We build special farm machines in small numbers, and crop research stations keep asking us for a field crop phenotyping robot.
It carries a driver, straddles a planted bed and records the plants with cameras and a laser scanner, so that plots can be compared from week to week.

1. Scan at 2 km/h; travel between fields at 7 km/h.
2. Run in wheel lanes 1,500 to 2,200 mm apart, centre to centre, changed from the seat without tools.
3. Scan a strip 1,300 mm wide under the machine's own light, with daylight kept off it.
4. Pass over crops up to 600 mm tall, with the cameras always at the same distance from the leaf tops.
5. Carry 200 kg of sensors and a 120 kg driver.
6. Check the cameras against a white reference across the whole strip, with nobody getting down.
7. Laden, climb 12% on soft soil (rolling resistance 0.12), and survive resting on two diagonal wheels.
8. Turn inside a 12 m circle.
9. Part leaves that hang into the lanes. Whatever does this takes a 500 N push at its tip.
10. Weigh no more than 2,500 kg in working order, for the soil's sake.
11. Fit our low-loader: 2,550 mm wide and 3,150 mm high.
12. Work eight hours on one fill or charge, outdoors, in dust and showers, up to 35 °C.
13. Have emergency stops to ISO 13850, in reach of the driver and of someone behind the machine.
14. We expect four a year. Build cost should stay below €120,000, without cameras, laser scanner and satellite receiver.
15. We are a farm-machinery welding shop. The budget covers drill jigs, but no dies, moulds or patterns. Our one bed mill travels 1.5 m, so larger weldments can't be machined.

## Design

**What the field does to the machine**

I add up the pieces early: about 2,760 kg dry, and 3,170 kg with fluids, sensors and driver. Both are estimates until it is weighed. I size for 3,170 kg.

- Climbing: 3,170 × 9.81 × (0.119 + 0.119) = 7.4 kN at the ground.
- Two diagonal wheels: 1,585 kg each, or 15.5 kN. The 6.50-20 tyres bear 1,820 kg at 10 km/h.
- The same wheel sliding sideways at friction 0.6: 9.3 kN, acting 1.48 m below the steering bearing.

**Straddling the bed: the main choices**

| Question | Chosen | Rejected, and why |
|---|---|---|
| Lane width | Leg heads slide on fixed cross beams | Telescoping tubes: with 360 mm of overlap and 350 mm of travel, the left and right inner tubes meet before the 1,500 mm lane |
| Crop height | The whole cabin rises 700 mm | Cameras rising in a fixed cabin: its rim either drags through a 600 mm crop or stands too high over bare soil |
| Turning | All four legs steer, front ±45°, rear ±30° | Front legs only: about a 13 m circle |
| Power | Diesel and hydraulics | Battery: about 6 kW for 8 h is 48 kWh, some 370 kg at 130 Wh/kg, and dear |

The cost aim settles the last row. Four orbital motors and ordinary cylinders share one engine. It also settles the structure: stock hollow sections and laser-cut plate, with no castings.

**Beams, heads and legs**

Each cross beam is a 180 × 180 × 8 box in S355. On the widest lane the sliding diagonal wheel bends it at the sleeve's mouth with 15.5 × 0.64 + 9.3 × 1.6 = 25 kN·m, which is under 90 MPa. The beam is packed tight in its sleeve and clamped by eight M16 bolts through crush tubes.

A head is a cage of plates round the beam, running on acetal pads. Shims set the play, because the frame is too large for the mill.

Each leg turns in a crossed roller ring, 160 × 295 × 35. The diagonal slide tilts it with 15.4 kN·m. With the side and upright loads that makes 9.3 + 2 × 15.4 / 0.2275 + 0.44 × 15.5 = 152 kN against a static 173 kN. That margin of 1.1 is thin. A larger ring wouldn't fit between head plates 300 mm apart. The plates must move apart for a ring with a static margin of at least 1.5, and the side tubes, now 8 mm behind the front heads, must start farther back; the larger, heavier heads have to be worked out.

**What each axis needs and gets**

| Axis | Needs | Has |
|---|---|---|
| Wheel | 7.4 kN × 0.425 m / 4 = 790 N·m | 890 N·m (400 cm³, 165 bar, 85%) |
| Steering, wheels locked | 7.8 kN × 0.6 × 0.14 m = 0.7 kN·m, plus the tyre's own scrub | 0.9 kN·m, to be tested |
| Track, per head | Pad friction while rolling, to be measured | 13 kN |
| Cabin lift | (346 + 200) kg × 9.81 = 5.4 kN | 10 kN |
| Seat lift | 275 kg × 9.81 × 0.50 m = 1.3 kN·m | 2.0 kN·m |

A standing tyre resists the track cylinder with 4.7 kN at the ground. That presses the pads, 260 mm apart, with about 29 kN, and friction can then stall the cylinder. The track valves therefore open only while the wheels roll. On a diagonal, steering also has to wait for rolling wheels.

**A dark room that rises**

The cabin is 2,100 × 800 mm, matt black inside and open below. The lenses hang 1,740 mm above the soil at the lowest setting. A 1,300 mm strip asks 44° of a line camera that stands 60 mm off centre. Twelve 150 W halogen lamps light it, cheap and with a continuous spectrum.

The rim stays 442 mm above the leaf tops, and alone it would let sun below about 52° reach the scan line. A curtain down to the soil would drag on the leaves. So a dark skirt of 2 mm rubber hangs 380 mm from the rim and ends 62 mm above them. Only sun below 11° still gets under it to the scan line (62 mm up, 320 mm away). An aluminium frame clamps its flange under the rim.

The white strip is 1,040 mm long and slides under the lenses at 814 mm. There the colour camera, the farthest off centre, sees the 1,300 mm out to 423 mm from the middle, so the white strip covers it.

Two bearers, 50 × 30 mm, carry the sensor plate. With 500 N at each screw, 212 mm from the wall, the drilled section sees 106 N·m / 6,300 mm³ = 17 MPa.

A bulkhead separates cameras and electronics from the lamps. A 600 W cooler serves the upper room. Two fans push 400 m³/h past the lamps: 900 W, half their power, warms that air by 7 K.

The lift needs true guides. Both rail seats sit on one mast frame 1,340 mm high, which fits the mill. They are milled in one set-up, and the frame is bolted to the chassis. Slots and shims take up the cabin's errors.

**How the pieces are made**

| Family | Material | Process, and what it asks |
|---|---|---|
| Beams, sleeves, legs, masts | S355 | Sawn and welded; drains in closed sections |
| Head plates, lugs, deck | S355 | Laser-cut; pin bores finished in line after welding |
| Head bases | S355 | Milled, bearing seat ground |
| Pivot pins | C45 | Turned, hardened, ground |
| Wear pads | Acetal | Sawn or turned, with lead-ins |
| Sheets of wheel guards and tanks | DC01 | Laser-cut and bent |
| Cabin posts, rails, panels | 5052-H32 | Laser-cut and bent; pilot holes drilled after welding |
| Cabin bearers and uprights | 6061-T6 | Sawn; tapped after welding |

Engine, pumps, motors, cylinders, valve blocks, bearings, rails, seat, dark skirt, cameras and electronics are bought, except for one small circuit board that shares out the timing pulse.

**Parting the leaves**

A sloping nose and cheeks cover the front half of each wheel, with tines on the outside. The nose hangs on a 90 × 10 strap with two ribs. A 500 N push at the tip gives about 65 MPa where the ribs are 25 mm deep.

**Hoses and cables**

Hoses lie in hooks behind the skirts and hang in slack loops at each head. Three cables follow the cabin in rolling loops of 160, 120 and 85 mm radius, gripped by a gland at each end.

**Assembly and service**

1. Build the chassis; the front beam is butted first, then the middle flanges are shimmed.
2. Bring each leg up under its beam and the cage down over it; pin the cylinders.
3. Bolt on the mast frame and lower the equipped cabin onto its slides; screw the dark skirt under its rim.
4. Fit deck, tanks and engine, then the operator's boom and the antenna mast.
5. Lay hoses and cables, bleed, test the stops, calibrate.

Swinging pins have grease nipples. Wall panels unscrew from outside, and the oil tank has a cleaning cover.

**Check against the brief**

| Need | Verdict |
|---|---|
| 1. Speed | Met: 53 rpm gives 8.5 km/h |
| 2. Lanes | Range met: 1,500 to 2,200 mm, only while rolling. The cylinders' force against pad friction is to be tested |
| 3. Strip and light | Width met. Daylight missed when the sun is low: below about 11° it still reaches the scan line under the dark skirt, though the bare rim would let it in below about 52°. The skirt's length, and the low sun that still gets in, are to be tested. The last 62 mm must be closed, say by a soft fringe on the skirt, which isn't in the model yet |
| 4. Crop height | Height met: 700 mm of lift, so the lenses can stand 1,740 mm above the tops of 600 mm crops too; how closely they keep that distance on the move is to be tested. The boarding step clears 766 mm, but only with the seat raised. On the 1,500 mm lane the legs leave just 1,090 mm of the bed untouched, less than the 1,300 mm strip |
| 5. Loads | Met: 17 MPa in the bearers, whose 6061-T6 yields above 100 MPa even beside a weld, under 30 MPa in the sensor plate with all 200 kg at its middle; seat rated for 130 kg |
| 6. White reference | Met: 1,040 mm strip, driven |
| 7. Slope, diagonal | Slope met. Diagonal missed: the steering bearing's margin is only 1.1, not 1.5, if the tyre also slides, and the wheel motor's bearings need their supplier's figure |
| 8. Turning | Met: about 10 m on the widest lane |
| 9. Leaves | Nose shown only in part: 65 MPa in its strap, about 170 MPa in the leg's shelf that holds the strap, both under the 235 MPa at which mild steel yields. Tines missed: they are 8 mm rods, which bend before the guard does. They must be 20 mm bar (500 N × 280 mm / 785 mm³ = 178 MPa), with rail, stays and the 2 mm cheek that carries them to match, which adds mass; how these and the nose pass the push on to the leg has to be worked out. Parting to be tested |
| 10. Mass | Missed: about 2,760 kg dry, and 670 kg over in working order. The rigid frame and steel legs cost this. Beams and sleeves weigh only about 270 kg together, so thinner walls there aren't enough: about a quarter of the dry mass, plus what the larger heads and thicker tines add, must come off the whole machine, which has to be worked out |
| 11. Transport | Met: under 2,515 mm wide on a closed track, 2,945 mm high |
| 12. Day's work, weather | To be tested, in dust and showers too: 34 l at about 3 l/h is 11 h. Whether the cabin's and the oil's coolers are enough at 35 °C has to be worked out |
| 13. Stops | One at the console and two at the rear; to be tested to the standard |
| 14. Cost | Not costed: parts and hours must be added up against the €120,000 before release. Stock sections, hydraulic drive and halogen lamps serve it |
| 15. Shop | Met: no dies or patterns; the longest milled seat is 1,240 mm |

The model that follows doesn't have the larger steering rings and heads, the thicker tines, the skirt's fringe or the lighter build yet; the rings, the mass, the tines, the low sun and the missing cost sum hold up its release. Would you accept more than 2,500 kg if a lighter build doesn't save enough, and do the stations plant beds wider than 1,090 mm between 1,500 mm lanes?

design.py (build123d, millimetres) builds the pieces and their assembly, and ends with product, the parts list, where each made piece names the folder of its shop programs. Part 1 of 7:

FILE: design.py
"""FieldExplorer: a four-legged straddle carrier with a sensor cabin. It drives toward -y."""
import math

from build123d import *


X, Y, Z, ORIGIN = Vector(1, 0, 0), Vector(0, 1, 0), Vector(0, 0, 1), Vector(0, 0, 0)
BOTH = (1, -1)


def sin(degrees):
    return math.sin(math.radians(degrees))


def cos(degrees):
    return math.cos(math.radians(degrees))


def tan(degrees):
    return math.tan(math.radians(degrees))


def grid(xs, ys):
    return [(x, y) for x in xs for y in ys]


def corners(x, y, about=(0, 0)):
    return grid((about[0] + x, about[0] - x), (about[1] + y, about[1] - y))


def ring_of(diameter, count, start=0):
    return [(diameter / 2 * cos(start + k * 360 / count), diameter / 2 * sin(start + k * 360 / count)) for k in range(count)]


def row(count, pitch, middle=0):
    return [middle + (k - (count - 1) / 2) * pitch for k in range(count)]


# Metric threads: pitch, clearance hole, and hexagon across flats with the heights of head and nut
PITCH = {3: 0.5, 4: 0.7, 5: 0.8, 6: 1, 8: 1.25, 10: 1.5, 12: 1.75, 14: 2, 16: 2}
FINE_PITCH = 1.5  # of wheel studs, cable glands and tank fittings
CLEAR = {3: 3.4, 4: 4.5, 5: 5.5, 6: 6.6, 8: 9, 10: 11, 12: 13.5, 14: 15.5, 16: 17.5}
HEXAGON = {5: (8, 3.5, 4.7), 6: (10, 4, 5.2), 8: (13, 5.3, 6.8), 10: (16, 6.4, 8.4), 12: (18, 7.5, 10.8), 14: (21, 8.8, 12.8), 16: (24, 10, 14.8)}
CAP_HEAD = {3: (5.5, 2.5), 4: (7, 3), 5: (8.5, 4), 6: (10, 5), 8: (13, 6), 10: (16, 8), 12: (18, 10), 16: (24, 14)}  # ISO 4762: head, key
BUTTON_HEAD = {4: (7.6, 2.2, 2.5), 5: (9.5, 2.75, 3), 6: (10.5, 3.3, 4), 8: (14, 4.4, 5), 10: (17.5, 5.5, 6)}  # ISO 7380: head, height, key
WASHER = {8: (8.4, 16, 1.6), 10: (10.5, 20, 2), 16: (17, 30, 3)}  # ISO 7089
WIDE_WASHER = (10.5, 38, 3)
LOCK_NUT_H = {6: 7, 8: 9.2, 12: 14.4, 16: 19.6}  # ISO 7040
RETAINER = {20: (19, 1.9), 25: (23.9, 2.2)}  # spiral rings in grooves to DIN 471: groove, ring width
RETAINER_T, RETAINER_GROOVE_W = 1.2, 1.3
SHIM_RING, SHIM_RING_T = {20: 28, 25: 35}, 1  # DIN 988, chosen at fitting to set a pin's end play
EDGE_BREAK = 0.3  # x 45 degrees on the cut edges that a hand meets; it is ground on and not drawn
TAPPING_D, TAPPING_PILOT, TAPPING_CLEAR = 4.8, 3.8, 6
# Glands to EN 62444 by their thread: what they close on, thread length, across flats, height; and their lock nuts
GLAND = {12: (6, 8, 15, 21), 20: (10, 9, 25, 27), 25: (14, 10, 30, 30), 40: (38, 12, 50, 32)}
GLAND_NUT, GLAND_PLAY = {12: (18, 5), 20: (26, 6), 25: (32, 6), 40: (50, 7)}, 0.2
# M12 x 1 connectors to IEC 61076-2-101: a plug's grip, its length and its thread; a socket's flange, its height, its tail and the tail's length
PLUG, PLUG_PITCH, SOCKET, SOCKET_PITCH = (20, 47, 8), 1, (20, 4, 16, 15), 32

# Axes
AXLE_Y = 1500  # half the wheelbase
HEAD_X = 840  # steering axis from the middle, as set
TRACK_RANGE = (-190, 160)  # track 1500 to 2200
FRONT_LOCK, REAR_LOCK = 45, 30

# Frame. Hollow sections are (width, height, wall).
BEAM, BEAM_Z = (180, 180, 8), 1600
BEAM_TOP, BEAM_LOW = BEAM_Z + BEAM[1] / 2, BEAM_Z - BEAM[1] / 2
FRONT_BEAM_X, REAR_BEAM_X = 1055, 1186
SLEEVE, SLEEVE_X = (200, 200, 8), 460
SLEEVE_TOP = BEAM_TOP + SLEEVE[2]
SLEEVE_Z = SLEEVE_TOP - SLEEVE[1] / 2
# Each beam is packed tight in its sleeve and clamped by eight M16 bolts through crush tubes. A wheel caught in a furrow
# twists it with 8.8 kN m, which asks 35 of a bolt's 70 kN of preload
SLEEVE_PACKER, PACKER_BOLTS = (260, 148, SLEEVE[1] - 2 * SLEEVE[2] - BEAM[1]), corners(80, 52)
SLEEVE_PACKER_X = SLEEVE_X - SLEEVE_PACKER[0] / 2
SLEEVE_BOLTS = [(s * SLEEVE_PACKER_X + x, y) for s in BOTH for x, y in PACKER_BOLTS]
CRUSH_TUBE, CRUSH_SINK = (28, 5), 34  # welded into countersunk holes and dressed flush
SPIGOT, SPIGOT_L, SPIGOT_SCREWS = (160, 160, 8), 340, (190, 300)  # screws from its outer end
SPIGOT_Z, SPIGOT_Y = BEAM_TOP - BEAM[2] - SPIGOT[1] / 2, (BEAM[0] - SPIGOT[0]) / 2 - BEAM[2]
PACKER, PACKER_AT = (180, 100, BEAM[0] - 2 * BEAM[2] - SPIGOT[0]), 240  # dressed to the front beam's bore at fitting
BEAM_CAP, BEAM_CAP_T, BEAM_CAP_SCREWS = 200, 8, corners(55, 55)
REAR_SPIGOT_X = REAR_BEAM_X - BEAM_CAP_T
SKIRT_X, SKIRT_T, SKIRT_END, SKIRT_Z, SKIRT_RAKE = 1195, 8, 200, (1400, 1696), 85
SIDE_TUBE, SIDE_TUBE_FRONT, SIDE_TUBE_Z = (100, 200, 6), -1318, 1590
SIDE_STUB, SIDE_CAP_T = (100, 140, 8), 12  # carries the side tube's closed section on to the beam end
MID_BEAM, MID_Y, MID_FLANGE, MID_FLANGE_T, MID_PAD_T = (100, 160, 8), 100, (196, 176), 12, 20
MID_SHIM_T = 4  # a pack of 0 to 8, chosen once the front beam butts on both beam ends; drawn as one leaf
MID_X = SKIRT_X - SIDE_TUBE[0] - MID_PAD_T - MID_SHIM_T - MID_FLANGE_T
MID_SCREWS = grid((-74, 74), (-60, 0, 60))
DRAIN = 8  # lets air and water out of closed sections
HOOK_T, HOOK_W, HOOK_Z, HOOK_LIP, HOOK_Y = 4, 30, 1440, 28, row(3, 350, -600)  # carry the hoses behind the skirts
CONDUIT_X, CONDUIT_CLIP_Y = 1122, row(3, 480, -620)
LEAD_CLIP, CONDUIT_CLIP = (12, 2, 10, 4), (20, 4, 34, 6)  # width, wall, cable to screw, and screw
REAR_RAIL, REAR_RAIL_X = (80, 140, 6), 400
HOOD_T, HOOD_Z, HOOD_X, HOOD_FRONT, HOOD_LIP, HOOD_SLOPE = 2, 1815, 600, -140, 26, (85, 42)
HOOD_FOOT_Z, HOOD_SCREW_Z, HOOD_SCREW_X, HOOD_HOSE_X, HOOD_LEG_X = 1645, 1665, (-370, -140, 140, 370), (80, 430), (105, 405)

# Cylinders: bore, rod, pin, eye width, and pin to pin closed less the stroke
CYLINDER_40, CYLINDER_50 = (40, 25, 20, 25, 175), (50, 30, 25, 30, 205)
TRACK_STROKE, STEER_STROKE = TRACK_RANGE[1] - TRACK_RANGE[0], 200
TRACK_Z = 1746
TRACK_ANCHOR_X = HEAD_X + TRACK_RANGE[0] - CYLINDER_40[4] - TRACK_STROKE
LUG_T, LUG_R, LUG_HEEL = 10, 22, 60
LUG_Y = (CYLINDER_40[3] + 1 + LUG_T) / 2
PIN_PLAY, PIN_HEAD, PIN_TAIL, PIN_GROOVE_GAP = 0.2, (8, 5), 5, SHIM_RING_T + 0.3  # head: wider than the pin, and high
TRACK_GRIP, STEER_GRIP = 2 * LUG_Y + LUG_T, 61
# The pins of the pivots that swing are hardened and ground, kept from turning by a screw, and greased through a nipple
PIVOT_PLAY, KEEPER_M, KEEPER_OUT, KEEPER_EDGE = 0.06, 5, 6.5, 5  # the screw from the pin's side, and the head's rim from the screw
NIPPLE_M, NIPPLE_THREAD, GREASE_WAY, GREASE_HOLE, GREASE_AT = 6, 5.5, 5, 3, 32
BUSH_D, BUSH_FLANGE = 23, (30, 1.5)  # wrapped bronze bush, ISO 3547

# Leg head; x runs outward from the steering axis
HEAD_W, HEAD_Z, HEAD_T, HEAD_GAP = 360, (1424, 1714), 12, 300
HEAD_WINDOW, HEAD_WINDOW_Z = (150, 158), 1568
HEAD_NOTCH_X, HEAD_NOTCH_H, LEAD_SLOT = 85, SIDE_STUB[1] + 20, (60, 24)  # a front head's rear plate passes round the side stub
HEAD_BOLT_X, HEAD_BOLT_Z, HEAD_BOLT_DEPTH = (-156, 0, 156), 1444, 24
LID_T = 15
CAP_D, CAP_H, CAP_AT = 56, 24, corners(95, 58)
TOP_PAD_D, TOP_PAD_STEM, PAD_PLAY, PAD_LEAD_IN = 50, 30, 0.3, 2
SIDE_PAD, SIDE_PAD_X, NOTCHED_PAD_X, SIDE_PAD_SCREWS, SIDE_PAD_THREAD = (60, 150), (-142, 142), (-142, 50), corners(19, 64), 15
SIDE_SHIM_T, LOAD_SHIM_T = 1, 5  # packs that set the pads' play on the beam, each drawn as one leaf
SIDE_PAD_T = (HEAD_GAP - BEAM[0]) / 2 - SIDE_SHIM_T - PAD_PLAY
BASE_Z = (1430, 1470)
LOAD_PAD, LOAD_PAD_X, LOAD_PAD_SCREW_Y = (30, BEAM_LOW - BASE_Z[1] - LOAD_SHIM_T, 150), 165, 40
SLEW_BORE, SLEW_D, SLEW_B, SLEW_TRACK, SLEW_SINK = 160, 295, 35, 227.5, (17.5, 10.8)
SLEW_INNER, SLEW_OUTER = ring_of(184, 12, 15), ring_of(270, 12, 15)
SLEW_SEAT, SLEW_RELIEF, BASE_BORE = 12, (243, 14), 212  # depth of the seat; diameter and depth of the relief
SLEW_Z, SLEW_SEAT_D, KINGPIN_PILOT_D = BASE_Z[1] - SLEW_SEAT, SLEW_D + 0.03, SLEW_BORE - 0.03  # H7 and g6
KINGPIN_D, KINGPIN_PILOT, KINGPIN_THREAD, MAGNET = 204, 16, 20, (10, 4)
# A spigot centres the kingpin on the leg top, and a fillet of this leg joins them all round: a range of 28 MPa at a reversing 4.5 kN m.
# The head base's bore is bevelled as far, and clears the bead by 4
KINGPIN_WELD, KINGPIN_SPIGOT, KINGPIN_DRAIN = 14, (20, 5), (-68, 0)
# A cover on a foam ring shuts the bearing, its screws and the angle sensor in against rain and wash water
COVER, COVER_POSTS, COVER_POST_H, COVER_GASKET = (296, 80, 4), ring_of(330, 4, 45), 25, (28, 3)  # side, corners, thickness; the foam is squeezed to 2
ANGLE_SENSOR, ANGLE_SENSOR_SCREWS, SENSOR_HOLE, SENSOR_GASKET_T, SENSOR_GASKET_FITTED = (46, 17), [(-16, 0), (16, 0)], 16, 1, 0.8
SLEW_GREASE_WAY, GREASE_PIPE = Vector(cos(150), sin(150)), (9, 65)  # brings the nipple out past the head's inner end
STEER_EYE, STEER_ANCHOR, STEER_Z = (128, 60), (-105, 508), 1377.5  # toward the middle of the vehicle
STEER_GAP = CYLINDER_50[3] + 1
ANCHOR_TUBE, ANCHOR_TUBE_AT, ANCHOR_PLATE_T, JAW_R, JAW_L = (100, 50, 5), (-78, 1461), 20, 27, 34
SENSOR_LEAD_Z = BASE_Z[1] + COVER_POST_H + COVER[2] + 3

# Leg
LEG_TOP_Z = (1408, 1428)
LEG_TUBE, LEG_X, LEG_LOW = (50, 200, 6), -75, 670
FOOT_TUBE, FOOT_Y, LEG_CAP_T = (50, 100, 8), -50, 10
LEG_BRACE, LEG_BRACE_Y = (40, 120, 8), -40  # runs unbroken from the motor ring past foot and cap to the gusset
LEG_BRACE_X = LEG_X + (LEG_TUBE[0] + LEG_BRACE[0]) / 2
GUSSET_T, GUSSET_X, GUSSET_TOP_X, GUSSET_SLOT = 20, 110, 135, (-38, 56, 1022, 1392)
GUSSET_HOLE_Z = (1055, 1158)  # spare threads in its edge
EAR_T = (STEER_GRIP - STEER_GAP) / 2
EAR_OFFSET = (STEER_GAP + EAR_T) / 2
SHELF_Z, SHELF_T, SHELF_SCREW = 965, 10, (30, 48)
WHEEL_X, WHEEL_Y, TYRE_R, TYRE_W, TYRE_LUGS = 100, -100, 425, 175, 20  # 6.50-20
RING, RING_X, MOTOR_PLATE_T = (300, 15), (-105, 40), 15
RING_TURN, RING_NOTCH = 28, (84, 53, 20)  # width, depth and corners of the open notch that takes the made-up hoses
MOTOR_PORT_FACE, MOTOR_MAINS, MOTOR_BRAKE_Z = 48, [(22, -110), (-22, -110)], -136  # two G1/2 ports
LEG_HOSE_X, LEG_HOSE_Y, LEG_HOSE_Z, SLOT_HOSE_X = -40, row(3, 23, 61), (1325, 1305, 1285), -24
STRAP_T, STRAP_W, STRAP_Z, STRAP_SCREW_X = 2, 20, (700, 1042), row(2, 14)  # they hold the hoses clear of the tyre
MOTOR_L, MOTOR_SPIGOT, MOTOR_SCREWS = 140, 125, ring_of(160, 4, 45)
HUB_FACE, HUB_PILOT, HUB_STUDS, RIM_DISC_T = 86, 94, ring_of(140, 5, 90), 6  # farm hub 5 x 140 x 94
STUD_HOLE, STUD_SEAT, WHEEL_NUT = 16, 21, (22, 14, 4)  # 60 degree seats; the nut across flats, above the disc and into it
RIM_R, RIM_W = 254, 140

# Guard; x from the wheel's middle
GUARD_T, GUARD_Z, GUARD_X, GUARD_REAR = 2, (215, 970), 150, -106
NOSE_TOP, NOSE_LOW, GUARD_CREASE_Y = (115, -350), (45, -810), -580
NOSE_L = math.hypot(NOSE_TOP[1] - NOSE_LOW[1], GUARD_Z[1] - GUARD_Z[0])
NOSE_DOWN = Vector(0, NOSE_LOW[1] - NOSE_TOP[1], GUARD_Z[0] - GUARD_Z[1]) / NOSE_L
NOSE_OUT = NOSE_DOWN.cross(X)
NOSE_START = Vector(0, NOSE_TOP[1], GUARD_Z[1])
NOSE_SLOTS, NOSE_LEVER, NOSE_KNOB = (75, 245), 325, 780  # down the nose
GUARD_SLOT, CHEEK_SLOT_AT = (40, 14), (-245, 932)
GUARD_ARM, GUARD_ARM_BEND = (90, 10), 25
GUARD_RIB_T, GUARD_RIB_X, GUARD_RIB_H = 6, 39, (50, 25, 8)  # depth at the root, along the nose and at the tip
GUARD_KNEE, GUARD_TIP, GUARD_ROOT_Y = NOSE_START + NOSE_DOWN * ((SHELF_Z - GUARD_Z[1]) / NOSE_DOWN.Z), NOSE_START + NOSE_DOWN * (NOSE_KNOB + 25), -20
GUARD_LUG_T, GUARD_BOLT_R = 10, 174  # the inner cheek is bolted to the motor ring
GUARD_NOTCH, NOTCH_LAP = RING[0] / 2 + 4, 32
HUB_COVER_D, HUB_COVER_Y, HUB_COVER_SCREWS = 165, GUARD_REAR - 47, [(10, 69), (-56, 42), (-56, -42), (10, -69)]
GUARD_RAIL, GUARD_RAIL_Y, GUARD_RAIL_BEND, GUARD_RAIL_TOP, GUARD_RAIL_REACH = (20, 2), -122, 40, 981, 110
RAIL_STAY_T, RAIL_STAY_L, RAIL_STAY_Z = 6, 44, (255, 612, 865)
TINE_D, TINE_L, TINE_Z = 8, 280, (240, 335, 530, 630, 735, 840)  # they part the leaves, and bend before the guard does
SHORT_TINE_L, SHORT_TINE_Z = 150, 920
SCRAPER_T, SCRAPER_BEND, SCRAPER_W, SCRAPER_BLADE = 10, 25, 50, (170, 132, 6)
SCRAPER_PATH = [(20, SHELF_Z), (200, SHELF_Z), (400, 800), (450, 560)]

# Cabin; y from its middle
CABIN_Y, CABIN_HALF, CABIN_MID_Z = -507, (1050, 400), 1511
BEVEL, FOLD_H, OPENING_H = 80, 989, 948  # half heights of the upright walls and of the panels' openings
CABIN_TOP = CABIN_MID_Z + FOLD_H + BEVEL
SHELL_T, RECESS, REBATE = 3, 20, 40
POST_X, POST_W, CORNER_X, CORNER_Y = 295, 136, 830, 260
PANEL_T, PANEL_GAP, PANEL_SCREW_EDGE, PANEL_SCREW_Z = 2, 4, 23, row(8, 240)
# Each panel lies in a frame of foam angle. Its flat leg is squeezed between panel and rebate, its lip between the panel's edge and
# the opening, where it also covers the joints of rails and posts. A hard stop in the foam at each screw sets the squeeze
PANEL_SEAL_T, PANEL_SEAL_FITTED, PANEL_SEAL_LIP, SEAL_STOP = 5, 3.5, (5.5, 12), (10, 5.3)
PANEL_RECESS = RECESS - PANEL_SEAL_FITTED
CORNER_RELIEF = (2 * SHELL_T + 1.5, 4)  # at the ends of a corner post's bends; the upper ones are filled with sealant
MID_OPENING, SIDE_OPENING, END_OPENING = 2 * POST_X - POST_W, CORNER_X - POST_X - POST_W / 2, 2 * CORNER_Y
SIDE_PANEL_X = CORNER_X - SIDE_OPENING / 2
PANEL_SEALS = {SIDE_OPENING: "Side seal", MID_OPENING: "Middle seal", END_OPENING: "End seal"}
END_SCREW_Y = row(3, 160)  # along the top and bottom of an end panel
TIE_SCREWS, TIE_AT, TIE_PLATE_T, TIE_TUBE = [(862, 941), (909, 941), (862, 845)], (885, 893), 10, (40, 40, 3)
ROOF_T, ROOF_SCREW_IN = 2, BEVEL + 23
ROOF_SCREW_X, ROOF_SCREW_Y = row(6, 300), row(2, 300)
# A rubber skirt hangs from the rim to 62 above the leaf tops, so that only sun below 11 degrees reaches the scan line
DARK_SKIRT, CABIN_LOW = (380, 2), CABIN_MID_Z - FOLD_H - BEVEL  # length and thickness
SHIELD_X, SHIELD_HALF, SHIELD_T, SHIELD_LIP, SHIELD_BUFFERS = 625, (300, 320), 3, 26, corners(200, 255)
BUFFER = (40, 30, 8, 23)  # rubber buffer: diameter, height, thread, stud
STAND_TIP, STAND_BOLT_Y = (474, 2796), 410
STAND_T, STAND_TOP, STAND_BAR, STAND_BAR_Z, STAND_FOOT, STAND_SCREW_X = 6, 2795, (25, 25, 2), 2772, (130, 76), 48
COOLER_OPENING, COOLER_FLANGE, COOLER_DEPTH = (-200, 55, 2190, 2402), (-215, 215, 1860, 2414), 120  # y and z limits
COOLER_SCREWS = grid(row(5, 62, -65), [2174]) + grid([69], (2280, 2385)) + grid(row(3, 205), [2031]) + grid(END_SCREW_Y, [1878])
FAN, FAN_HOLE, FAN_AT, FAN_SCREWS = (180, 65), 168, grid(row(2, 184), [1610]), ring_of(216, 4, 45)
FAN_HOOD, FAN_HOOD_Z = (190, 220, 60), (1375, 1715)  # half widths of hood and flanges, and depth; it is open below
PANEL_GLANDS, PANEL_GLAND_Z = {25: 160, 20: 120, 12: 85}, 2230  # mains, data and pulse: x, which is also the radius of each one's loop
LOOP_Y, LOOP_Z, CABLE_PLATE, CABLE_PLATE_T = -10, 1290, (-200, -50, -40, 100), 6

# Inside the cabin
UPRIGHT, UPRIGHT_Z = (120, 20), (CABIN_MID_Z - OPENING_H, CABIN_MID_Z + OPENING_H)
INSIDE_Y = CABIN_HALF[1] - SHELL_T - UPRIGHT[1]
BEARER, SENSOR_BEARER_Z, SHELF_BEARER_Z, LEDGER_Z, LEDGER_X = (50, 50, 5), 1720, 2120, 770, 720  # heights of their tops
CABIN_BEARER, BEARER_SCREW_Y = (50, 30), 165
SENSOR_PLATE, SENSOR_Z = (720, 430, 12), SENSOR_BEARER_Z + BUFFER[1]
# Bulkhead, seal and sensor plate shut cameras and electronics into the upper room, from which the cooler takes their 600 W
BULKHEAD_T, BULKHEAD_OPENING, SEAL = 3, (490, 396), (15, 38)  # the foam is squeezed to 27
BULKHEAD_DRAINS = corners(985, 335)  # one lies lowest on any slope, and drips clear of the lamps
LAMP_LEAD_X, LAMP_LEAD_Y, ACTUATOR_LEAD_Y, FAN_LEADS = -800, 292, 180, grid(row(2, 330), [285])
CAMERAS = {"VNIR camera": (-60, 0), "SWIR camera": (60, 0), "Colour camera": (-165, 0)}
BRACKET_T, BRACKET_W, BRACKET_LEGS, BRACKET_Y, BRACKET_SCREWS, CAMERA_SCREW_Z = 4, 70, (50, 130), 38, (20, 32), (60, 100)
CAMERA_H, LENS_D, CAMERA_PLUG_Y = (150, 150, 80), (44, 50, 40), (-10, 18)  # data and trigger
LIDAR_Y, LIDAR_SCREWS, LIDAR_PLUG_Y, LIDAR_GLAND_X = 140, corners(75, 30), row(2, 32), 150
IMU_AT, IMU_SCREWS = (190, 0), [(-22, -15), (22, 15)]
SHELF, SHELF_LIP, SHELF_EARTH = (1240, 520, 4), 30, (-350, 60)
# Units on the shelf: middle, and size
SHELF_UNITS = {"Computer": ((-90, -120), (300, 210, 100)), "Storage unit": ((170, -140), (150, 170, 60)), "Lamp supply": ((-470, 0), (127, 295, 41)),
               "Sensor supply": ((470, 0), (127, 250, 41)), "Network switch": ((170, 110), (160, 100, 45)), "Lamp switch": ((-590, 0), (50, 240, 41))}
SWITCH_PORTS = grid(row(4, SOCKET_PITCH), row(2, SOCKET_PITCH))  # on its top
BOARD, BOARD_AT, BOARD_HOLES, STANDOFF_H = (100, 70, 1.6), (-130, 120), corners(45, 30), 10
BOARD_INLET, BOARD_PULSE, BOARD_OUTLETS = (-42, 18), (-42, -18), grid([42], row(5, 9.5, -1.5))  # first pins of its sockets
LAMP_X, LAMP_RAIL_X, LAMP_RAIL_T, LAMP_RAIL_Z, LAMP_RAIL_LEGS, LAMP_TILT, LAMP_REACH = row(6, 270), 770, 3, 1230, (70, 140), 20, 85
LAMP_SCREW_X, RAIL_SCREW_X, LAMP_RAIL_SCREW_Z = 50, 25, 1275
TRAY_Y, TRAY_STROKE, TRAY_T, TRAY_W, TRAY_GUIDE_X = -280, 300, 6, 80, 580
STRIP, STRIP_SCREW_X = (1040, 70, 10), row(3, 490)
ACTUATOR_X, ACTUATOR_Y, ACTUATOR_Z, ACTUATOR_CLOSED, ACTUATOR_LUG_T = 660, 356, 828, 405, 10
DUST_COVER_Z, DUST_COVER_SCREW_Z = 832, 865
BULKHEAD_GLANDS = {20: grid([LAMP_LEAD_X], row(2, 2 * LAMP_LEAD_Y)), 12: [(ACTUATOR_X, ACTUATOR_LEAD_Y), *FAN_LEADS]}

# Lift. Rails: width, height, waist, hole pitch, screw, counterbore and its depth, length
LIFT_RAIL, TRAY_RAIL = (28, 26, 20.5, 80, 8, 14, 12, 1240), (15, 15, 11, 60, 4, 7.5, 5.3, 400)
# Carriages: height, underside, width, body, length, screw pitch along and across, thread and its depth
LIFT_CARRIAGE, TRAY_CARRIAGE = (42, 6, 90, 58, 97, 52, 72, 10, 16), (28, 4.3, 34, 34, 61, 26, 26, 4, 6)
LIFT_STROKE, MAST, MAST_Z, LIFT_RAIL_Z, CARRIAGE_Z = 700, (60, 80, 8), (950, 2290), 1650, (1090, 1510)
# Masts, ties and rail seats are one weldment; both seats and their shoulders are milled in one set-up, and it is bolted to the middle beam
RAIL_SEAT, RAIL_SHOULDER, MAST_TIE, MAST_TIE_X, MAST_TIE_Z = (40, 15), 3, (40, 60, 4), POST_X + 20, (990, 2250)
MAST_FLANGE, MAST_BLOCK, MAST_SCREW_X = (124, 216, 10), (40, 25), 46
MAST_SCREW_Z = row(2, MID_BEAM[1] + MAST_BLOCK[1])
# The slides find their own place on the rails; slots and shims then take up the cabin's errors
LIFT_PLATE_T, LIFT_PLATE_Z, CARRIAGE_SEAT, LIFT_SLOT = 15, (990, 2080), (100, 3), 17
LIFT_FIXING = grid([0], (1010, 1300, 1700))  # they screw the slide to the mill's table
LIFT_SHIM, LIFT_SHIM_Z, LIFT_SHIM_SCREWS = (120, 196, 1), (1090, 1510, 1820), corners(46, 80)
LIFT_SCREWS = [(x, middle + z) for middle in LIFT_SHIM_Z for x, z in LIFT_SHIM_SCREWS]
LIFT_BASE_Z, LIFT_X = 1030, MAST[0] / 2 + JAW_L
LIFT_EYE_Z = LIFT_BASE_Z + CYLINDER_50[4] + LIFT_STROKE
LIFT_RAIL_Y = -MAST[1] / 2 - RAIL_SEAT[1] + RAIL_SHOULDER
LIFT_FACE_Y = LIFT_RAIL_Y - LIFT_CARRIAGE[0] + CARRIAGE_SEAT[1]
TRAY_Z = LEDGER_Z + TRAY_CARRIAGE[0]
ACTUATOR_EYE_Y = ACTUATOR_Y - ACTUATOR_CLOSED - TRAY_STROKE

# Operator station: a boom on a parallelogram
BOOM, BOOM_Z, BOOM_REAR = (60, 140, 5), 1225, -1950
BOOM_TOP, BOOM_LOW = BOOM_Z + BOOM[1] / 2, BOOM_Z - BOOM[1] / 2
BOOM_PIVOT, TOWER_PIVOT, PIVOT_RISE = Vector(0, -2090, 1113), Vector(0, -1700, 1450), 287
SEAT_CYLINDER_BASE, SEAT_CYLINDER_EYE, SEAT_RANGE = Vector(0, -1700, 1990), Vector(0, -1915, 1375), (-5.38, 25)
SEAT_CYLINDER, SEAT_STROKE = (*CYLINDER_40[:4], 375), 150  # fully open it ends the range below; closed, it ends just above the range
CHEEK_T, LINK, LINK_PLAY, PIVOT_TUBE, SPACER, SPACER_L = 10, (60, 12), BUSH_FLANGE[1] + 0.2, (35, 5), (30, 4.5), 17
LINK_L = (BOOM_PIVOT - TOWER_PIVOT).length
CHEEK_X, CHEEK_GRIP = (BOOM[0] + CHEEK_T) / 2, BOOM[0] + 2 * CHEEK_T
LINK_GRIP = CHEEK_GRIP + 2 * (LINK_PLAY + LINK[1])
POST, CLAMP, CLAMP_L, CLAMP_SCREW_L = (50, 50, 4), (60, 60, 4), 100, 16
SCREW_BOSS, CRUSH_SLEEVE = (22, 6), (12, 1.5)
CLAMP_PLAY = (CLAMP[0] - POST[0]) / 2 - CLAMP[2]
# Each cross bar lies in a socket that is welded through the boom; two locked screws press it up by a pad. A driver who pulls himself
# up by the console with 700 N asks 6 of a screw's 10 kN
BAR_Z, BAR_SOCKET, BAR_SOCKET_L, BAR_SCREW_X, BAR_SCREW_L = 1200, (80, 60, 4), 140, row(2, 50), 30
BAR_SOCKET_Z, BAR_NOTCH_W = BAR_Z + POST[1] / 2 + BAR_SOCKET[2] - BAR_SOCKET[0] / 2, BAR_SOCKET[1] + 1
PRESSURE_PAD, PAD_SEAT = (20, 40), 5  # the screws' tips stand in seats, so that the pad stays when the bar is moved
BAR_STOP = 12  # a screw this far from the free end keeps a loosened bar in its socket
CONSOLE_AT, CONSOLE_BAR_END, CONSOLE_POST_LOW = (-520, -2625), 212, 1080
STEERING_AT, STEERING_BAR_X, STEERING_POST_Z, STEERING_PLATE_T = (418, -2530), (-120, 382), (1020, 1644), 8
ORBITROL_X, ORBITROL_H, ORBITROL_SCREWS, HANDWHEEL_D, HANDWHEEL_Z = 328, 138, ring_of(82, 4, 45), 350, 1805
HANDWHEEL_SEAT = 55  # above the steering unit's face
KEY_SWITCH, KEY_SWITCH_AT, KEY_SWITCH_TILT, KEY_SWITCH_SCREWS, SWITCH_TAB_T = (55, 115, 35), Vector(392, -2340, 1715), 30, grid([0], row(2, 60)), 6
LADDER, LADDER_SLOPE, LADDER_TOP_Y, LADDER_L = (60, 60, 4), 60, -2684, 540
LADDER_DOWN = Vector(0, -cos(LADDER_SLOPE), -sin(LADDER_SLOPE))
LADDER_OUT, LADDER_TOP = LADDER_DOWN.cross(X), Vector(0, LADDER_TOP_Y, BOOM_TOP)
LADDER_SLEEVE, LADDER_SLEEVE_L, LADDER_SLEEVES = (70, 70, 4), 110, (300, 465)  # down the ladder
LADDER_VENT = (12, 215)
LADDER_SCREWS, LADDER_STOP = (-28, 28), LADDER_L - 11  # a cross bolt keeps a loosened step on the ladder
STEP_T, STEP_LIP, STEP_STAY, FOOTPLATE_Z, LOW_STEP_Z = 4, 36, (40, 40, 3), 1047, 605
STEP_BEARER, STEP_BEARER_L = (30, 40, 3), 195
FOOTPLATE_REAR = LADDER_TOP_Y - (BOOM_TOP - FOOTPLATE_Z + STEP_T) / tan(LADDER_SLOPE) - (LADDER_SLEEVE[0] / 2 - CLAMP_PLAY) / sin(LADDER_SLOPE)
FOOTPLATE, LOW_STEP = (168, -3080, FOOTPLATE_REAR), (90, -3345, -3115)  # half width, front, rear
SEAT_Y, SEAT_PLATE, SEAT_SCREWS = -2390, (220, 330, 8), corners(80, 130)
STOP_AT, STOP_PLATE_T, STOP_SCREWS, STOP_GLAND = (-445, 1232), 6, [(-20, -27), (20, 27)], Vector(0, -50, 13.5)
CONSOLE_X, CONSOLE_W, CONSOLE_T, CONSOLE_HOLE = -550, 170, 4, (-40, 70)
CONSOLE_PATH = [(-2735, 1890), (-2735, 1822), (-2508, 1783), (-2316, 1536), (-2290, 1556)]
CONSOLE_SPARES = [(-625, 1872), (-598, 1872), (-625, 1844), (-575, 1844)]  # holes in its lip for further mounts
TERMINAL, TERMINAL_AT, JOYSTICK_BOX, JOYSTICK_AT = (110, 196, 82), (30, 128), (90, 150, 58), (40, 135)  # across and along the console
ARM_TUBE, ARM_Z, ARM_END, ARM_DISC = (35, 2.5), 1555, Vector(-692, -2850, 1585), (100, 6)
ARM_CLAMP, ARM_CLAMP_Z, ARM_CLAMP_SCREWS, ARM_PLATE_T, CLAMP_PLATE_T = 84, 1567, corners(30, 30), 8, 6  # two plates grip the console post
GREY_SCREEN, GREY_SCREEN_AT, GREY_SCREEN_TURN, GREY_DOOR_X = (176, 330, 315), Vector(-725, -2835, 1875), 52, -32
BLACK_SCREEN, BLACK_SCREEN_AT, BLACK_SCREEN_ROLL = (280, 282, 30), Vector(-503, -2745, 2208), 10
SMALL_BALL_X, SMALL_BALL_Z, SMALL_BALL_SCREWS, LARGE_BALL_SCREWS, VESA_75 = -505, 1860, [(-24, 0), (24, 0)], ring_of(76, 4, 45), corners(37.5, 37.5)
JUNCTION_Y, JUNCTION_BOX, JUNCTION_SCREW_Y = -2425, (120, 80, 112), 54
CANOPY_POST_Y, CANOPY_POST_TOP, CANOPY_STEM, CANOPY_STEM_LOW = -1990, 2217, (40, 40, 3), 1950
CANOPY_BAR, CANOPY_SIDE, CANOPY_Z, CANOPY_TILT = (30, 30, 2), 1020, 2448, 3
CANOPY_PLATE, CANOPY_SCREWS = (240, 84, 8), corners(50, 29)
BRACE, BRACE_NODE, BRACE_FOOT_X = (16, 16, 1.5), (208, -642), 462
ANTENNA_Z, ANTENNA_BAR_L, ANTENNA_SOCKET_Z, ANTENNA_ARM_L, ANTENNA_Y, WEATHER_X = 2830, 1030, 1575, 210, -1562, 470
# The two radiometer housings; their side is (back from the front edge, up)
RADIOMETER_ARM, RADIOMETER_ARM_AT, RADIOMETER_ARM_END = (70, 70, 4), (-2200, 1213), 365
ARM_FLANGE, ARM_FLANGE_SCREWS = (126, 112, 8), corners(51, 42)
CARRIER, CARRIER_END = (80, 40, 5), 612
HOUSING_X, HOUSING_Y, HOUSING_W, HOUSING_SIDE_T, HOUSING_FLOOR_T, HOUSING_COVER_T = 525, -2316, 186, 8, 6, 2
HOUSING_SIDE = [(0, 0), (88, 204), (150, 214), (328, 48), (328, 0)]
HOUSING_RIB, HOUSING_PATCH, HOUSING_RIB_T = [(30, 8), (112, 198), (132, 198), (50, 8)], [(172, 8), (232, 124), (320, 42), (320, 8)], 6
HOUSING_SCREWS, HOUSING_WINDOW, HOUSING_WINDOW_X, RADIOMETER_SCREWS = corners(50, 20), (19, 54), 27, grid(row(3, 45), row(2, 184))
HOUSING_OUTLET, HOUSING_LEAD_Y = (0, 50), 240

# Power pack behind the cabin
DECK_BEARER, DECK_BEARER_Y, DECK_SCREW_X = (50, 50, 6), (255, 660, 1265), (-925, -300, 300, 925)
DECK_X, DECK_Y, DECK_T = 955, (230, 1290), 5
DECK_SCREW_HOLE = 7  # ISO 273 coarse for M6: the outer screws stand 1850 apart
DECK_Z = SIDE_TUBE_Z + REAR_RAIL[1] / 2 + DECK_BEARER[1] + DECK_T
DECK_SLOT, DECK_SLOT_Y = (220, 56), 585  # hoses rise through one behind each valve block, and through one under the left block
FLYWHEEL = Vector(620, 960, 1975)  # the middle of the engine's pump face
ENGINE_MOUNT, ENGINE_FEET, ENGINE_FOOT_T = (75, 50, 12, 37), corners(230, 205, (-330, 0)), 8
PUMP_L, SAE_B, SAE_A, PUMP_FLANGE_T = 240, (101.6, 146), (82.55, 106.4), 14  # pilot and bolt spacing
SILENCER_OUTLET, EXHAUST, EXHAUST_BEND, EXHAUST_END = Vector(110, -60, 175), (40, 2), 70, (896, 2290)
HEAT_SHIELD_X, HEAT_SHIELD_Y, HEAT_SHIELD_TOP, HEAT_SHIELD_T, HEAT_SHIELD_FOOT = (100, 955), 620, 2085, 3, 65
HEAT_SHIELD_WINDOW = (350, 600, 1775, 1995)  # passes the oil hoses
TANK, TANK_T, TANK_FLOOR_T, TANK_AT, TANK_SCREWS = (340, 260), 3, 5, (415, 420), corners(188, 100)
OIL_TANK_H, OIL_LEVELS, FUEL_TANK_H, FUEL_LEVELS = 900, (700, 800), 460, (200, 400)  # 68 l and 34 l to the upper sight glasses
BAFFLE_X, BAFFLE_H = 45, 600  # the returning oil rises over it and sheds its air before it sinks to the pumps
# Beaded hose tails: outside, which is the hose's bore, and inside
PORT_TAILS, PORT_L, PORT_BEAD = {"Suction port": (32, 25), "Return port": (25, 20), "Tank port": (16, 12), "Fuel port": (10, 7)}, 40, 0.8
OIL_PORTS = [("Suction port", 0, 100), ("Return port", 135, 100), ("Tank port", -35, 175), ("Fuel port", 100, 235)]  # gear pump, return, charge pump, case drain
FUEL_PORTS = [("Fuel port", 35, 20), ("Fuel port", 95, 160)]  # feed, return
FILLER_RING, FILLER_SCREWS = (92, 50, 8), ring_of(73, 6)
TANK_BOSS, TANK_THREAD, TANK_DRAIN, LEVEL_SWITCH_AT = (36, 12), 20, (110, 0), (-120, 640)
CLEANING_RING, CLEANING_AT, CLEANING_SCREWS, CLEANING_COVER_T = (220, 160, 12), (-45, 300), ring_of(190, 8), 4
GASKET_T, GASKET_FITTED = 2, 1.7
VALVE, VALVE_AT, VALVE_SCREWS = (260, 120, 220), (770, 395), corners(115, 48)
GENERATOR_AT, GENERATOR_SCREWS = (-620, 850), corners(120, 80)
BATTERY, BATTERY_POST, BATTERY_AT, BATTERY_SCREWS = (300, 195, 210), (110, -60, 18), (-620, 1140), corners(120, 70)
CONTROL_BOX, CONTROL_Y, CONTROL_SCREWS = (380, 260, 150), 420, corners(165, 105)  # it holds 12 V only
BOX_WALL, BOX_PLATE_Z, UNIT_FOOT_T = 3, 10, 4  # an enclosure's wall, the top of its mounting plate, and the feet of the units on it
# Units in the control box: middles, and size
CONTROL_UNITS = {"Vehicle controller": ([(-30, -48)], (190, 70, 90)), "Safety relay": ([(115, -48)], (60, 80, 90)), "Contactor": ([(15, 48), (95, 48)], (60, 70, 75)),
                 "Fuse box": ([(-80, 48)], (90, 70, 45))}
# 230 V is switched in an all-insulated box of its own, whose fixing screws stand outside its walls
MAINS_BOX, MAINS_AT, MAINS_SCREWS, MAINS_CONTACTOR = (180, 110, 110), (-560, 685), corners(101, 45), (45, 80, 85)
REAR_STOP_AT = (300, 1590)
DECK_EARTH, BATTERY_EARTH, BOX_EARTH, LID_EARTH = (-820, 850), (-820, 1080), (-118, 108), (-168, -60)  # the last two from the control box's middle

# Hoses and cables
SUCTION_HOSE, RETURN_HOSE, PUMP_HOSE, FEED_HOSE, MOTOR_HOSE, FUEL_HOSE, RAM_HOSE = 42, 33, 25, 22, 18, 16, 14  # DN32, DN25, DN16, DN12, DN10, DN10, DN6
CONDUIT, TRUNK, LEAD, WIRE, CORE = 38, 14, 10, 6, 4
LANE_X, LANE_PITCH, LANE_Z, RISER_Y = (1135, 1120, 1110), (19, 15, 15), (1449, 1466, 1481), (205, 188, 172)  # three layers under each side tube
LANE_BEND, CLIMB_X, STATION_HOSE_X = 20, (975, 1040), 320
HOSE_LOOP_X = HEAD_X + TRACK_RANGE[0] + STEER_ANCHOR[0] - 50  # the slack loops turn inboard of the steering anchor on the narrowest track
LEAD_RISER, LEAD_RISER_PITCH = Vector(905, 213, 1935), Vector(16, 0, 14)  # leads arch over the hoses to the control box
DECK_DROP_Y = DECK_Y[1] + 22  # lines pass down between the deck and the rear heads
# Hose ends by hose: the port's thread (G1/4, G3/8, G1/2, G3/4 and G1 to ISO 1179) with its pitch and length; across flats; the ferrule; and the length
# of adaptor, swivel nut and ferrule
HOSE_ENDS = {RAM_HOSE: (13.16, 1.337, 12, 19, 20, (13, 18, 30)), MOTOR_HOSE: (16.66, 1.337, 12, 22, 24.5, (13, 19, 34)), FEED_HOSE: (20.96, 1.814, 14, 27, 28, (13, 21, 36)),
             PUMP_HOSE: (26.44, 1.814, 16, 32, 31.5, (13, 22, 40)), RETURN_HOSE: (33.25, 2.309, 18, 41, 45, (13, 26, 49))}
HOSE_DN = {RAM_HOSE: 6, MOTOR_HOSE: 10, FEED_HOSE: 12, PUMP_HOSE: 16, RETURN_HOSE: 25}

# Ports of the valve blocks: hose, place as on the left block, and way out. At this pitch 19 or more lie between the corners of two nuts
VALVE_PORT_PITCH = 50
VALVE_PORT_X, VALVE_PORT_Z = row(5, VALVE_PORT_PITCH, VALVE_AT[0]), row(4, VALVE_PORT_PITCH, DECK_Z + VALVE[2] / 2)
VALVE_FRONT, VALVE_REAR, VALVE_END = *row(2, VALVE[1], VALVE_AT[1]), VALVE_AT[0] + VALVE[0] / 2
# The front face from below: lift and front wheel; lift, steering and track; oil tie rod and station; the lines from block to block
FRONT_HOSES = [[RAM_HOSE] + [MOTOR_HOSE] * 3, [RAM_HOSE] * 5, [RAM_HOSE] * 5, [FEED_HOSE] * 4 + [RAM_HOSE]]
REAR_HOSES = [RAM_HOSE] * 2 + [MOTOR_HOSE] * 3 + [RAM_HOSE] * 2  # the rear corner's track, wheel and steering, staggered in two rows
REAR_HOSE_X = row(len(REAR_HOSES), VALVE_PORT_PITCH / 2, VALVE_AT[0])
LEFT_PORTS = {**{(layer, k): (d, Vector(VALVE_PORT_X[k], VALVE_FRONT, VALVE_PORT_Z[layer]), -Y) for layer, hoses in enumerate(FRONT_HOSES) for k, d in enumerate(hoses)},
              **{("rear", k): (d, Vector(REAR_HOSE_X[k], VALVE_REAR, VALVE_PORT_Z[1 + k % 2]), Y) for k, d in enumerate(REAR_HOSES)},
              **{("travel", k): (PUMP_HOSE, Vector(x, VALVE_AT[1], DECK_Z), -Z) for k, x in enumerate(row(2, -80, VALVE_AT[0]))},
              "gear pump": (MOTOR_HOSE, Vector(VALVE_END, 420, 1750), X), "return": (RETURN_HOSE, Vector(VALVE_END, 385, 1820), X)}
RIGHT_PORTS = {**{key: port for key, port in LEFT_PORTS.items() if port[2].Y and key not in ((2, 3), (2, 4))},
               "cooler": (FEED_HOSE, Vector(VALVE_PORT_X[-1], VALVE_REAR, VALVE_PORT_Z[-1]), Y)}
VALVE_PORTS, VALVE_LOOM = {1: LEFT_PORTS, -1: RIGHT_PORTS}, (20, Vector(VALVE_PORT_X[0], VALVE_REAR, 1765), Y)

# Cable entries of the boxes: a gland's thread or "plug", the place on the wall, and the way out
CONTROL_ROWS = {(-Y, 110): dict(zip([*[("lead", -1, n) for n in range(1, 6)], *[("lead", 1, n) for n in (3, 2, 1)], "level"], grid(["plug"], row(9, SOCKET_PITCH, SOCKET_PITCH / 2)))),
                (-Y, 50): {("lead", -1, 0): (25, -144), "data": (20, -96), "pulse": ("plug", -48), **{("lift", s): ("plug", 16 * s) for s in BOTH}, "conduit": (40, 128)},
                (Y, 110): {"mains coil": ("plug", -144), "battery": (25, -96), "engine": (20, -32), "swash plate": ("plug", 32), "fuel stop": ("plug", 64)},
                (Y, 50): {**{("rear", s, k): ("plug", s * (k + 1.5) * SOCKET_PITCH) for s in BOTH for k in (-1, 0, 1)}, **{("loom", s): (20, 144 * s) for s in BOTH}}}
CONTROL_ENTRIES = {key: (m, Vector(x, 0, z) + out * (CONTROL_BOX[1] / 2), out) for (out, z), entries in CONTROL_ROWS.items() for key, (m, x) in entries.items()}
MAINS_ENTRIES = {key: (m, Vector(0, y, z) + out * (MAINS_BOX[0] / 2), out) for key, m, y, z, out in (("in", 25, 0, 68, -X), ("out", 25, 0, 68, X), ("coil", 12, 28, 30, X))}
JUNCTION_ENTRIES = {**{k: (20, Vector(-JUNCTION_BOX[0] / 2, y, z), -X) for k, (y, z) in enumerate(corners(-21, 26, (0, -JUNCTION_BOX[2] / 2)))},
                    **{key: (m, Vector(x, JUNCTION_BOX[1] / 2, z), Y) for key, m, x, z in (("trunk", 25, -32, -82), ("joystick", 25, -32, -30), ("seat", 12, 32, -56))},
                    "key": (20, Vector(JUNCTION_BOX[0] / 2, 0, -JUNCTION_BOX[2] / 2), X), "stop": (12, Vector(-22, -25, -JUNCTION_BOX[2]), -Z)}


# ---------------------------------------------------------------- modelling helpers

def box_section(size):
    """A cold-formed hollow section to EN 10219: (width, height, wall)."""
    w, h, wall = size
    with BuildSketch() as section:
        RectangleRounded(w, h, 2 * wall)
        RectangleRounded(w - 2 * wall, h - 2 * wall, wall, mode=Mode.SUBTRACT)
    return section.sketch


def pipe_section(size):
    with BuildSketch() as section:
        Circle(size[0] / 2)
        Circle(size[0] / 2 - size[1], mode=Mode.SUBTRACT)
    return section.sketch


def outline(points, radius=0):
    """A polygon with rounded corners."""
    area = sum(a[0] * b[1] - a[1] * b[0] for a, b in zip(points, [*points[1:], points[0]]))
    with BuildSketch() as shape:
        Polygon(*(points if area > 0 else points[::-1]), align=None)
        if radius:
            fillet(shape.vertices(), radius)
    return shape.sketch


def span(x0, x1, y0, y1, radius=0):
    return outline([(x0, y0), (x1, y0), (x1, y1), (x0, y1)], radius)


def bent_section(points, t, radius=None):
    """The section of a bent sheet whose one face runs through the points; the metal lies to their left."""
    radius, face = radius or t, [Vector(p) for p in points]
    ways = [(b - a).normalized() for a, b in zip(face, face[1:])]
    lefts = [Z.cross(w) for w in (ways[0], *ways, ways[-1])]
    back = [p + (a + b) * (t / (1 + a.dot(b))) for p, a, b in zip(face, lefts, lefts[1:])]
    with BuildSketch() as section:
        Polygon(*[(p.X, p.Y) for p in face + back[::-1]], align=None)
        for k in range(1, len(face) - 1):
            inner, outer = (back[k], face[k]) if ways[k - 1].cross(ways[k]).Z > 0 else (face[k], back[k])
            fillet(section.vertices().sort_by_distance(inner)[0], radius)
            fillet(section.vertices().sort_by_distance(outer)[0], radius + t)
    return section.sketch

def fold(facets, t, inside):
    """Adds a sheet whose outside is the given flat facets, with a bend of radius t wherever a facet meets an earlier one along a line."""
    facets, inside = [[Vector(p) for p in facet] for facet in facets], Vector(inside)
    normals = [(f[1] - f[0]).cross(f[2] - f[1]).normalized() for f in facets]
    normals = [n if n.dot(f[0] - inside) > 0 else -n for n, f in zip(normals, facets)]
    flats, bends = list(facets), []
    for k in range(1, len(facets)):
        j, a, b = next((j, a, b) for j in range(k) for a, b in zip(facets[k], facets[k][1:] + facets[k][:1])
                       if sum((p - a).cross((b - a).normalized()).length < 0.01 for p in facets[j]) > 1)
        axis, angle = normals[j].cross(normals[k]).normalized(), normals[j].get_angle(normals[k])
        ends = []
        for i, inward in ((k, axis.cross(normals[k])), (j, normals[j].cross(axis))):
            tangent, kept = a + inward * (2 * t * tan(angle / 2)), []
            for p, q in zip(flats[i], flats[i][1:] + flats[i][:1]):
                u, v = (p - tangent).dot(inward), (q - tangent).dot(inward)
                kept += [p] * (u > 0) + ([p + (q - p) * (u / (u - v))] if u * v < 0 else [])
            flats[i] = kept
            ends.append(sorted((p - a).dot(axis) for p in kept if abs((p - tangent).dot(inward)) < 1e-6))
        bends.append((tangent, normals[j], axis, max(e[0] for e in ends), min(e[-1] for e in ends), angle))
    for flat, normal in zip(flats, normals):
        extrude(Face(Wire.make_polygon(flat)), amount=t, dir=-normal)
    for tangent, normal, axis, start, end, angle in bends:
        a, b = tangent + axis * start, tangent + axis * end
        revolve(Face(Wire.make_polygon([a, b, b - normal * t, a - normal * t])), Axis(a - normal * 2 * t, axis), angle)


def rod(d, start, end, mode=Mode.ADD):
    """A cylinder from point to point."""
    start, end = Vector(start), Vector(end)
    with Locations(Plane((start + end) / 2, z_dir=end - start)):
        Cylinder(d / 2, (end - start).length, mode=mode)


def block(x0, x1, y0, y1, z0, z1, radius=0, mode=Mode.ADD):
    """A box between limits, its upright edges rounded."""
    extrude(Plane.XY.offset(z0) * span(x0, x1, y0, y1, radius), amount=z1 - z0, mode=mode)


def drill(d, points, along, depth):
    """Holes that start at the points."""
    with Locations(*[Plane(Vector(p) + along * (depth / 2), z_dir=along) for p in points]):
        Cylinder(d / 2, depth, mode=Mode.SUBTRACT)


def pierce(d, points):
    """Holes right through, along z."""
    with Locations(*points):
        Hole(d / 2)


def blind_depth(m, depth):
    """How deep a blind hole is drilled for a thread of this depth."""
    return depth + 3 * PITCH[m]


def tap_blind(m, points, along, depth):
    drill(m, points, along, depth)
    drill(round(m - PITCH[m] + 0.01, 1), points, along, blind_depth(m, depth))


def mitre(z, angle, keep):
    """Saws a bar that lies along z; the cut rises toward +x."""
    split(bisect_by=Plane((0, 0, z), z_dir=(-sin(angle), 0, cos(angle))), keep=keep)


def at_z(points, z):
    return [(x, y, z) for x, y in points]


# ---------------------------------------------------------------- standard parts

def shank(m, length):
    rod(m, (0, 0, 0), (0, 0, 0.5 - length))
    with Locations((0, 0, 0.25 - length)):
        Cone(m / 2 - 0.5, m / 2, 0.5)


def hexagon(across_flats):
    with BuildSketch() as shape:
        RegularPolygon(across_flats / 2, 6, major_radius=False)
    return shape.sketch


def make_hex_screw(m, length):
    with BuildPart() as screw:
        extrude(hexagon(HEXAGON[m][0]), amount=HEXAGON[m][1])
        shank(m, length)
    return screw.part


def make_cap_screw(m, length):
    head, key = CAP_HEAD[m]
    with BuildPart() as screw:
        rod(head, (0, 0, 0), (0, 0, m))
        extrude(Plane.XY.offset(m) * hexagon(key), amount=-0.55 * m, mode=Mode.SUBTRACT)
        shank(m, length)
    return screw.part


def make_button_screw(m, length):
    head, high, key = BUTTON_HEAD[m]
    with BuildPart() as screw:
        revolve(Plane.XZ * outline([(0, 0), (head / 2, 0), (0.46 * head, 0.4 * high), (0.25 * head, high), (0, high)]), Axis.Z)
        extrude(Plane.XY.offset(high) * hexagon(key), amount=-0.6 * high, mode=Mode.SUBTRACT)
        shank(m, length)
    return screw.part


def make_tapping_screw(length):
    with BuildPart() as screw:
        revolve(Plane.XZ * outline([(0, -length), (0.5, -length), (TAPPING_D / 2, 3.8 - length), (TAPPING_D / 2, 0), (4.55, 0), (4.55, 2.3), (3, 4), (0, 4)]), Axis.Z)
        extrude(Plane.XY.offset(4) * hexagon(3.5), amount=-2, mode=Mode.SUBTRACT)
    return screw.part


def make_nut(m):
    with BuildPart() as nut:
        extrude(hexagon(HEXAGON[m][0]), amount=HEXAGON[m][2])
        Hole(m / 2)
    return nut.part


def make_lock_nut(m):
    flats, _, high = HEXAGON[m]
    with BuildPart() as nut:
        extrude(hexagon(flats), amount=high)
        with Locations((0, 0, (high + LOCK_NUT_H[m]) / 2)):
            Cone(0.47 * flats, 0.4 * flats, LOCK_NUT_H[m] - high)
        Hole(m / 2)
    return nut.part


def washer(size):
    bore, outside, t = size
    with BuildPart() as ring:
        extrude(pipe_section((outside, (outside - bore) / 2)), amount=t)
    return ring.part


def make_washer(m):
    return washer(WASHER[m])


def make_wide_washer():
    return washer(WIDE_WASHER)


def make_shim_ring(shaft):
    with BuildPart() as ring:
        extrude(pipe_section((SHIM_RING[shaft], (SHIM_RING[shaft] - shaft) / 2)), amount=SHIM_RING_T)
    return ring.part


def make_retaining_ring(shaft):
    groove, wide = RETAINER[shaft]
    with BuildPart() as ring:
        extrude(pipe_section((groove + 2 * wide, wide)), amount=RETAINER_T)
    return ring.part


def make_gland(m):
    bore, thread, flats, high = GLAND[m]
    with BuildPart() as gland:  # its seal is drawn closed on the cable
        turn([(m / 2, -thread), (m / 2, 0), (0.48 * flats, 0), (0.48 * flats, high - 3), (0.42 * flats, high)])
        for z in (0, 0.45 * high):
            extrude(Plane.XY.offset(z) * hexagon(flats), amount=high / 4)
        drill(bore, [Z * high], -Z, high - 2)
        Hole(min(bore, 0.8 * m) / 2)
    return gland.part


def make_gland_nut(m):
    flats, high = GLAND_NUT[m]
    with BuildPart() as nut:
        extrude(hexagon(flats), amount=high)
        Hole(m / 2)
    return nut.part


def make_blanking_plug():
    with BuildPart() as plug:
        rod(46, ORIGIN, Z * 5)
        shank(40, GLAND[40][1])
        extrude(Plane.XY.offset(5) * hexagon(8), amount=-4, mode=Mode.SUBTRACT)
        drill(32, [-Z * GLAND[40][1]], Z, GLAND[40][1] - 2)
    return plug.part


def make_cable_plug():
    d, length, thread = PLUG
    with BuildPart() as plug:  # the socket's face lies at z = 0
        turn([(d / 2, 0), (d / 2, 14), (d / 2 - 1.5, 15), (d / 2 - 1.5, length - 12), (d / 2 - 3.5, length)])
        shank(12, thread)
    return plug.part


def make_hose_end(hose):
    thread, _, reach, flats, ferrule, (adaptor, nut, grip) = HOSE_ENDS[hose]
    with BuildPart() as end:  # adaptor, swivel nut and crimped ferrule, drawn as one
        turn([(thread / 2 - 1, -reach), (thread / 2, 1 - reach), (thread / 2, adaptor + nut + 2), (ferrule / 2, adaptor + nut + 4), (ferrule / 2, adaptor + nut + grip)])
        extrude(hexagon(flats), amount=adaptor - 4)
        extrude(Plane.XY.offset(adaptor) * hexagon(flats), amount=nut)
        Hole(0.4 * HOSE_DN[hose])
    return end.part


def standoff(m, flats, high):
    with BuildPart() as post:
        extrude(hexagon(flats), amount=high)
        shank(m, 2 * m)
        drill(m, [Z * high], -Z, 2 * m)
    return post.part


def make_grease_nipple():
    with BuildPart() as nipple:
        extrude(hexagon(7), amount=3)
        turn([(2.9, 3), (2.3, 5.5), (3.25, 7.5), (2.2, 10)])
        shank(NIPPLE_M, NIPPLE_THREAD)
    return nipple.part


# ---------------------------------------------------------------- frame

def drill_beam(half):
    """The holes in a cross beam, which lies along z with +y up."""
    top, through = BEAM[1] / 2, BEAM[2] + 1
    with Locations(*[Plane((y, s * top, x), z_dir=Y * s) for s in BOTH for x, y in SLEEVE_BOLTS]):
        CounterSinkHole(CRUSH_TUBE[0] / 2, CRUSH_SINK / 2, through, 90)
    drill(CLEAR[8], [(SPIGOT_Y, top, s * (half - x)) for s in BOTH for x in SPIGOT_SCREWS], -Y, through)


def make_front_beam():
    with BuildPart() as beam:
        extrude(box_section(BEAM), amount=FRONT_BEAM_X, both=True)
        drill_beam(SKIRT_X)
    return beam.part


def make_rear_beam():
    with BuildPart() as beam:
        extrude(box_section(BEAM), amount=REAR_BEAM_X, both=True)
        drill_beam(REAR_SPIGOT_X)
    return beam.part


def make_beam_sleeve():
    with BuildPart() as sleeve:
        extrude(box_section(SLEEVE), amount=SLEEVE_X, both=True)
        drill(CLEAR[16], [(y, SLEEVE[1] / 2, x) for x, y in SLEEVE_BOLTS], -Y, SLEEVE[1])
        drill(8, [(SLEEVE[0] / 2, HOOD_SCREW_Z - SLEEVE_Z, x) for x in HOOD_SCREW_X], -X, SLEEVE[2] + 1)
        drill(4, [(SLEEVE[0] / 2, REAR_STOP_AT[1] + z - SLEEVE_Z, s * REAR_STOP_AT[0] - x) for s in BOTH for x, z in STOP_SCREWS], -X, SLEEVE[2] + 1)  # used on the rear one
    return sleeve.part


def make_crush_tube():
    with BuildPart() as tube:
        extrude(pipe_section(CRUSH_TUBE), amount=BEAM[1] / 2, both=True)
    return tube.part


def make_sleeve_packer():
    with BuildPart() as packer:  # a pack that is chosen to drive in tight, drawn as one leaf
        Box(*SLEEVE_PACKER)
        pierce(CLEAR[16], PACKER_BOLTS)
    return packer.part


def make_beam_spigot():
    with BuildPart() as spigot:
        extrude(box_section(SPIGOT), amount=SPIGOT_L)
        drill(8, [(0, SPIGOT[1] / 2, z) for z in SPIGOT_SCREWS], -Y, SPIGOT[2] + 1)
    return spigot.part


def make_spigot_packer():
    with BuildPart() as packer:
        Box(*PACKER)
    return packer.part


def make_beam_cap():
    with BuildPart() as cap:
        with BuildSketch():
            RectangleRounded(BEAM_CAP, BEAM_CAP, 20)
        extrude(amount=BEAM_CAP_T / 2, both=True)
        pierce(CLEAR[8], BEAM_CAP_SCREWS)
    return cap.part


def make_spigot_plate():
    with BuildPart() as plate:  # the beam's axis is its origin
        with BuildSketch():
            with Locations((SPIGOT_Y, SPIGOT_Z - BEAM_Z)):
                RectangleRounded(SPIGOT[0] - SPIGOT[2], SPIGOT[1] - SPIGOT[2], 1.5 * SPIGOT[2])
        extrude(amount=BEAM_CAP_T / 2, both=True)
        pierce(8, BEAM_CAP_SCREWS)
    return plate.part


def make_beam_end():
    with BuildPart() as end:  # sawn off the front beam's own ends and kept the same way up, so that the slideway runs on without a step
        extrude(box_section(BEAM), amount=SKIRT_X - FRONT_BEAM_X)
    return end.part


def make_skirt():
    front, (low, top) = -AXLE_Y - BEAM[0] / 2 - 4, SKIRT_Z
    with BuildPart() as skirt:
        extrude(outline([(front, top), (front, BEAM_LOW - 4), (front + SKIRT_RAKE, low), (SKIRT_END, low), (SKIRT_END, top)], 8), amount=SKIRT_T / 2, both=True)
    return skirt.part


def make_side_tube():
    with BuildPart() as tube:  # z runs forward from the rear end
        extrude(box_section(SIDE_TUBE), amount=SKIRT_END - SIDE_TUBE_FRONT)
        drill(6, [(CONDUIT_X + CONDUIT_CLIP[2] - SKIRT_X + SIDE_TUBE[0] / 2, SIDE_TUBE[1] / 2, SKIRT_END - y) for y in CONDUIT_CLIP_Y], -Y, SIDE_TUBE[2] + 1)
        # The pad's tap and the screws' tips pass the wall, so that no shim pack lets a screw bottom
        drill(CLEAR[16], [(-SIDE_TUBE[0] / 2, z, SKIRT_END - MID_Y - y) for y, z in MID_SCREWS], X, SIDE_TUBE[2] + 1)
    return tube.part
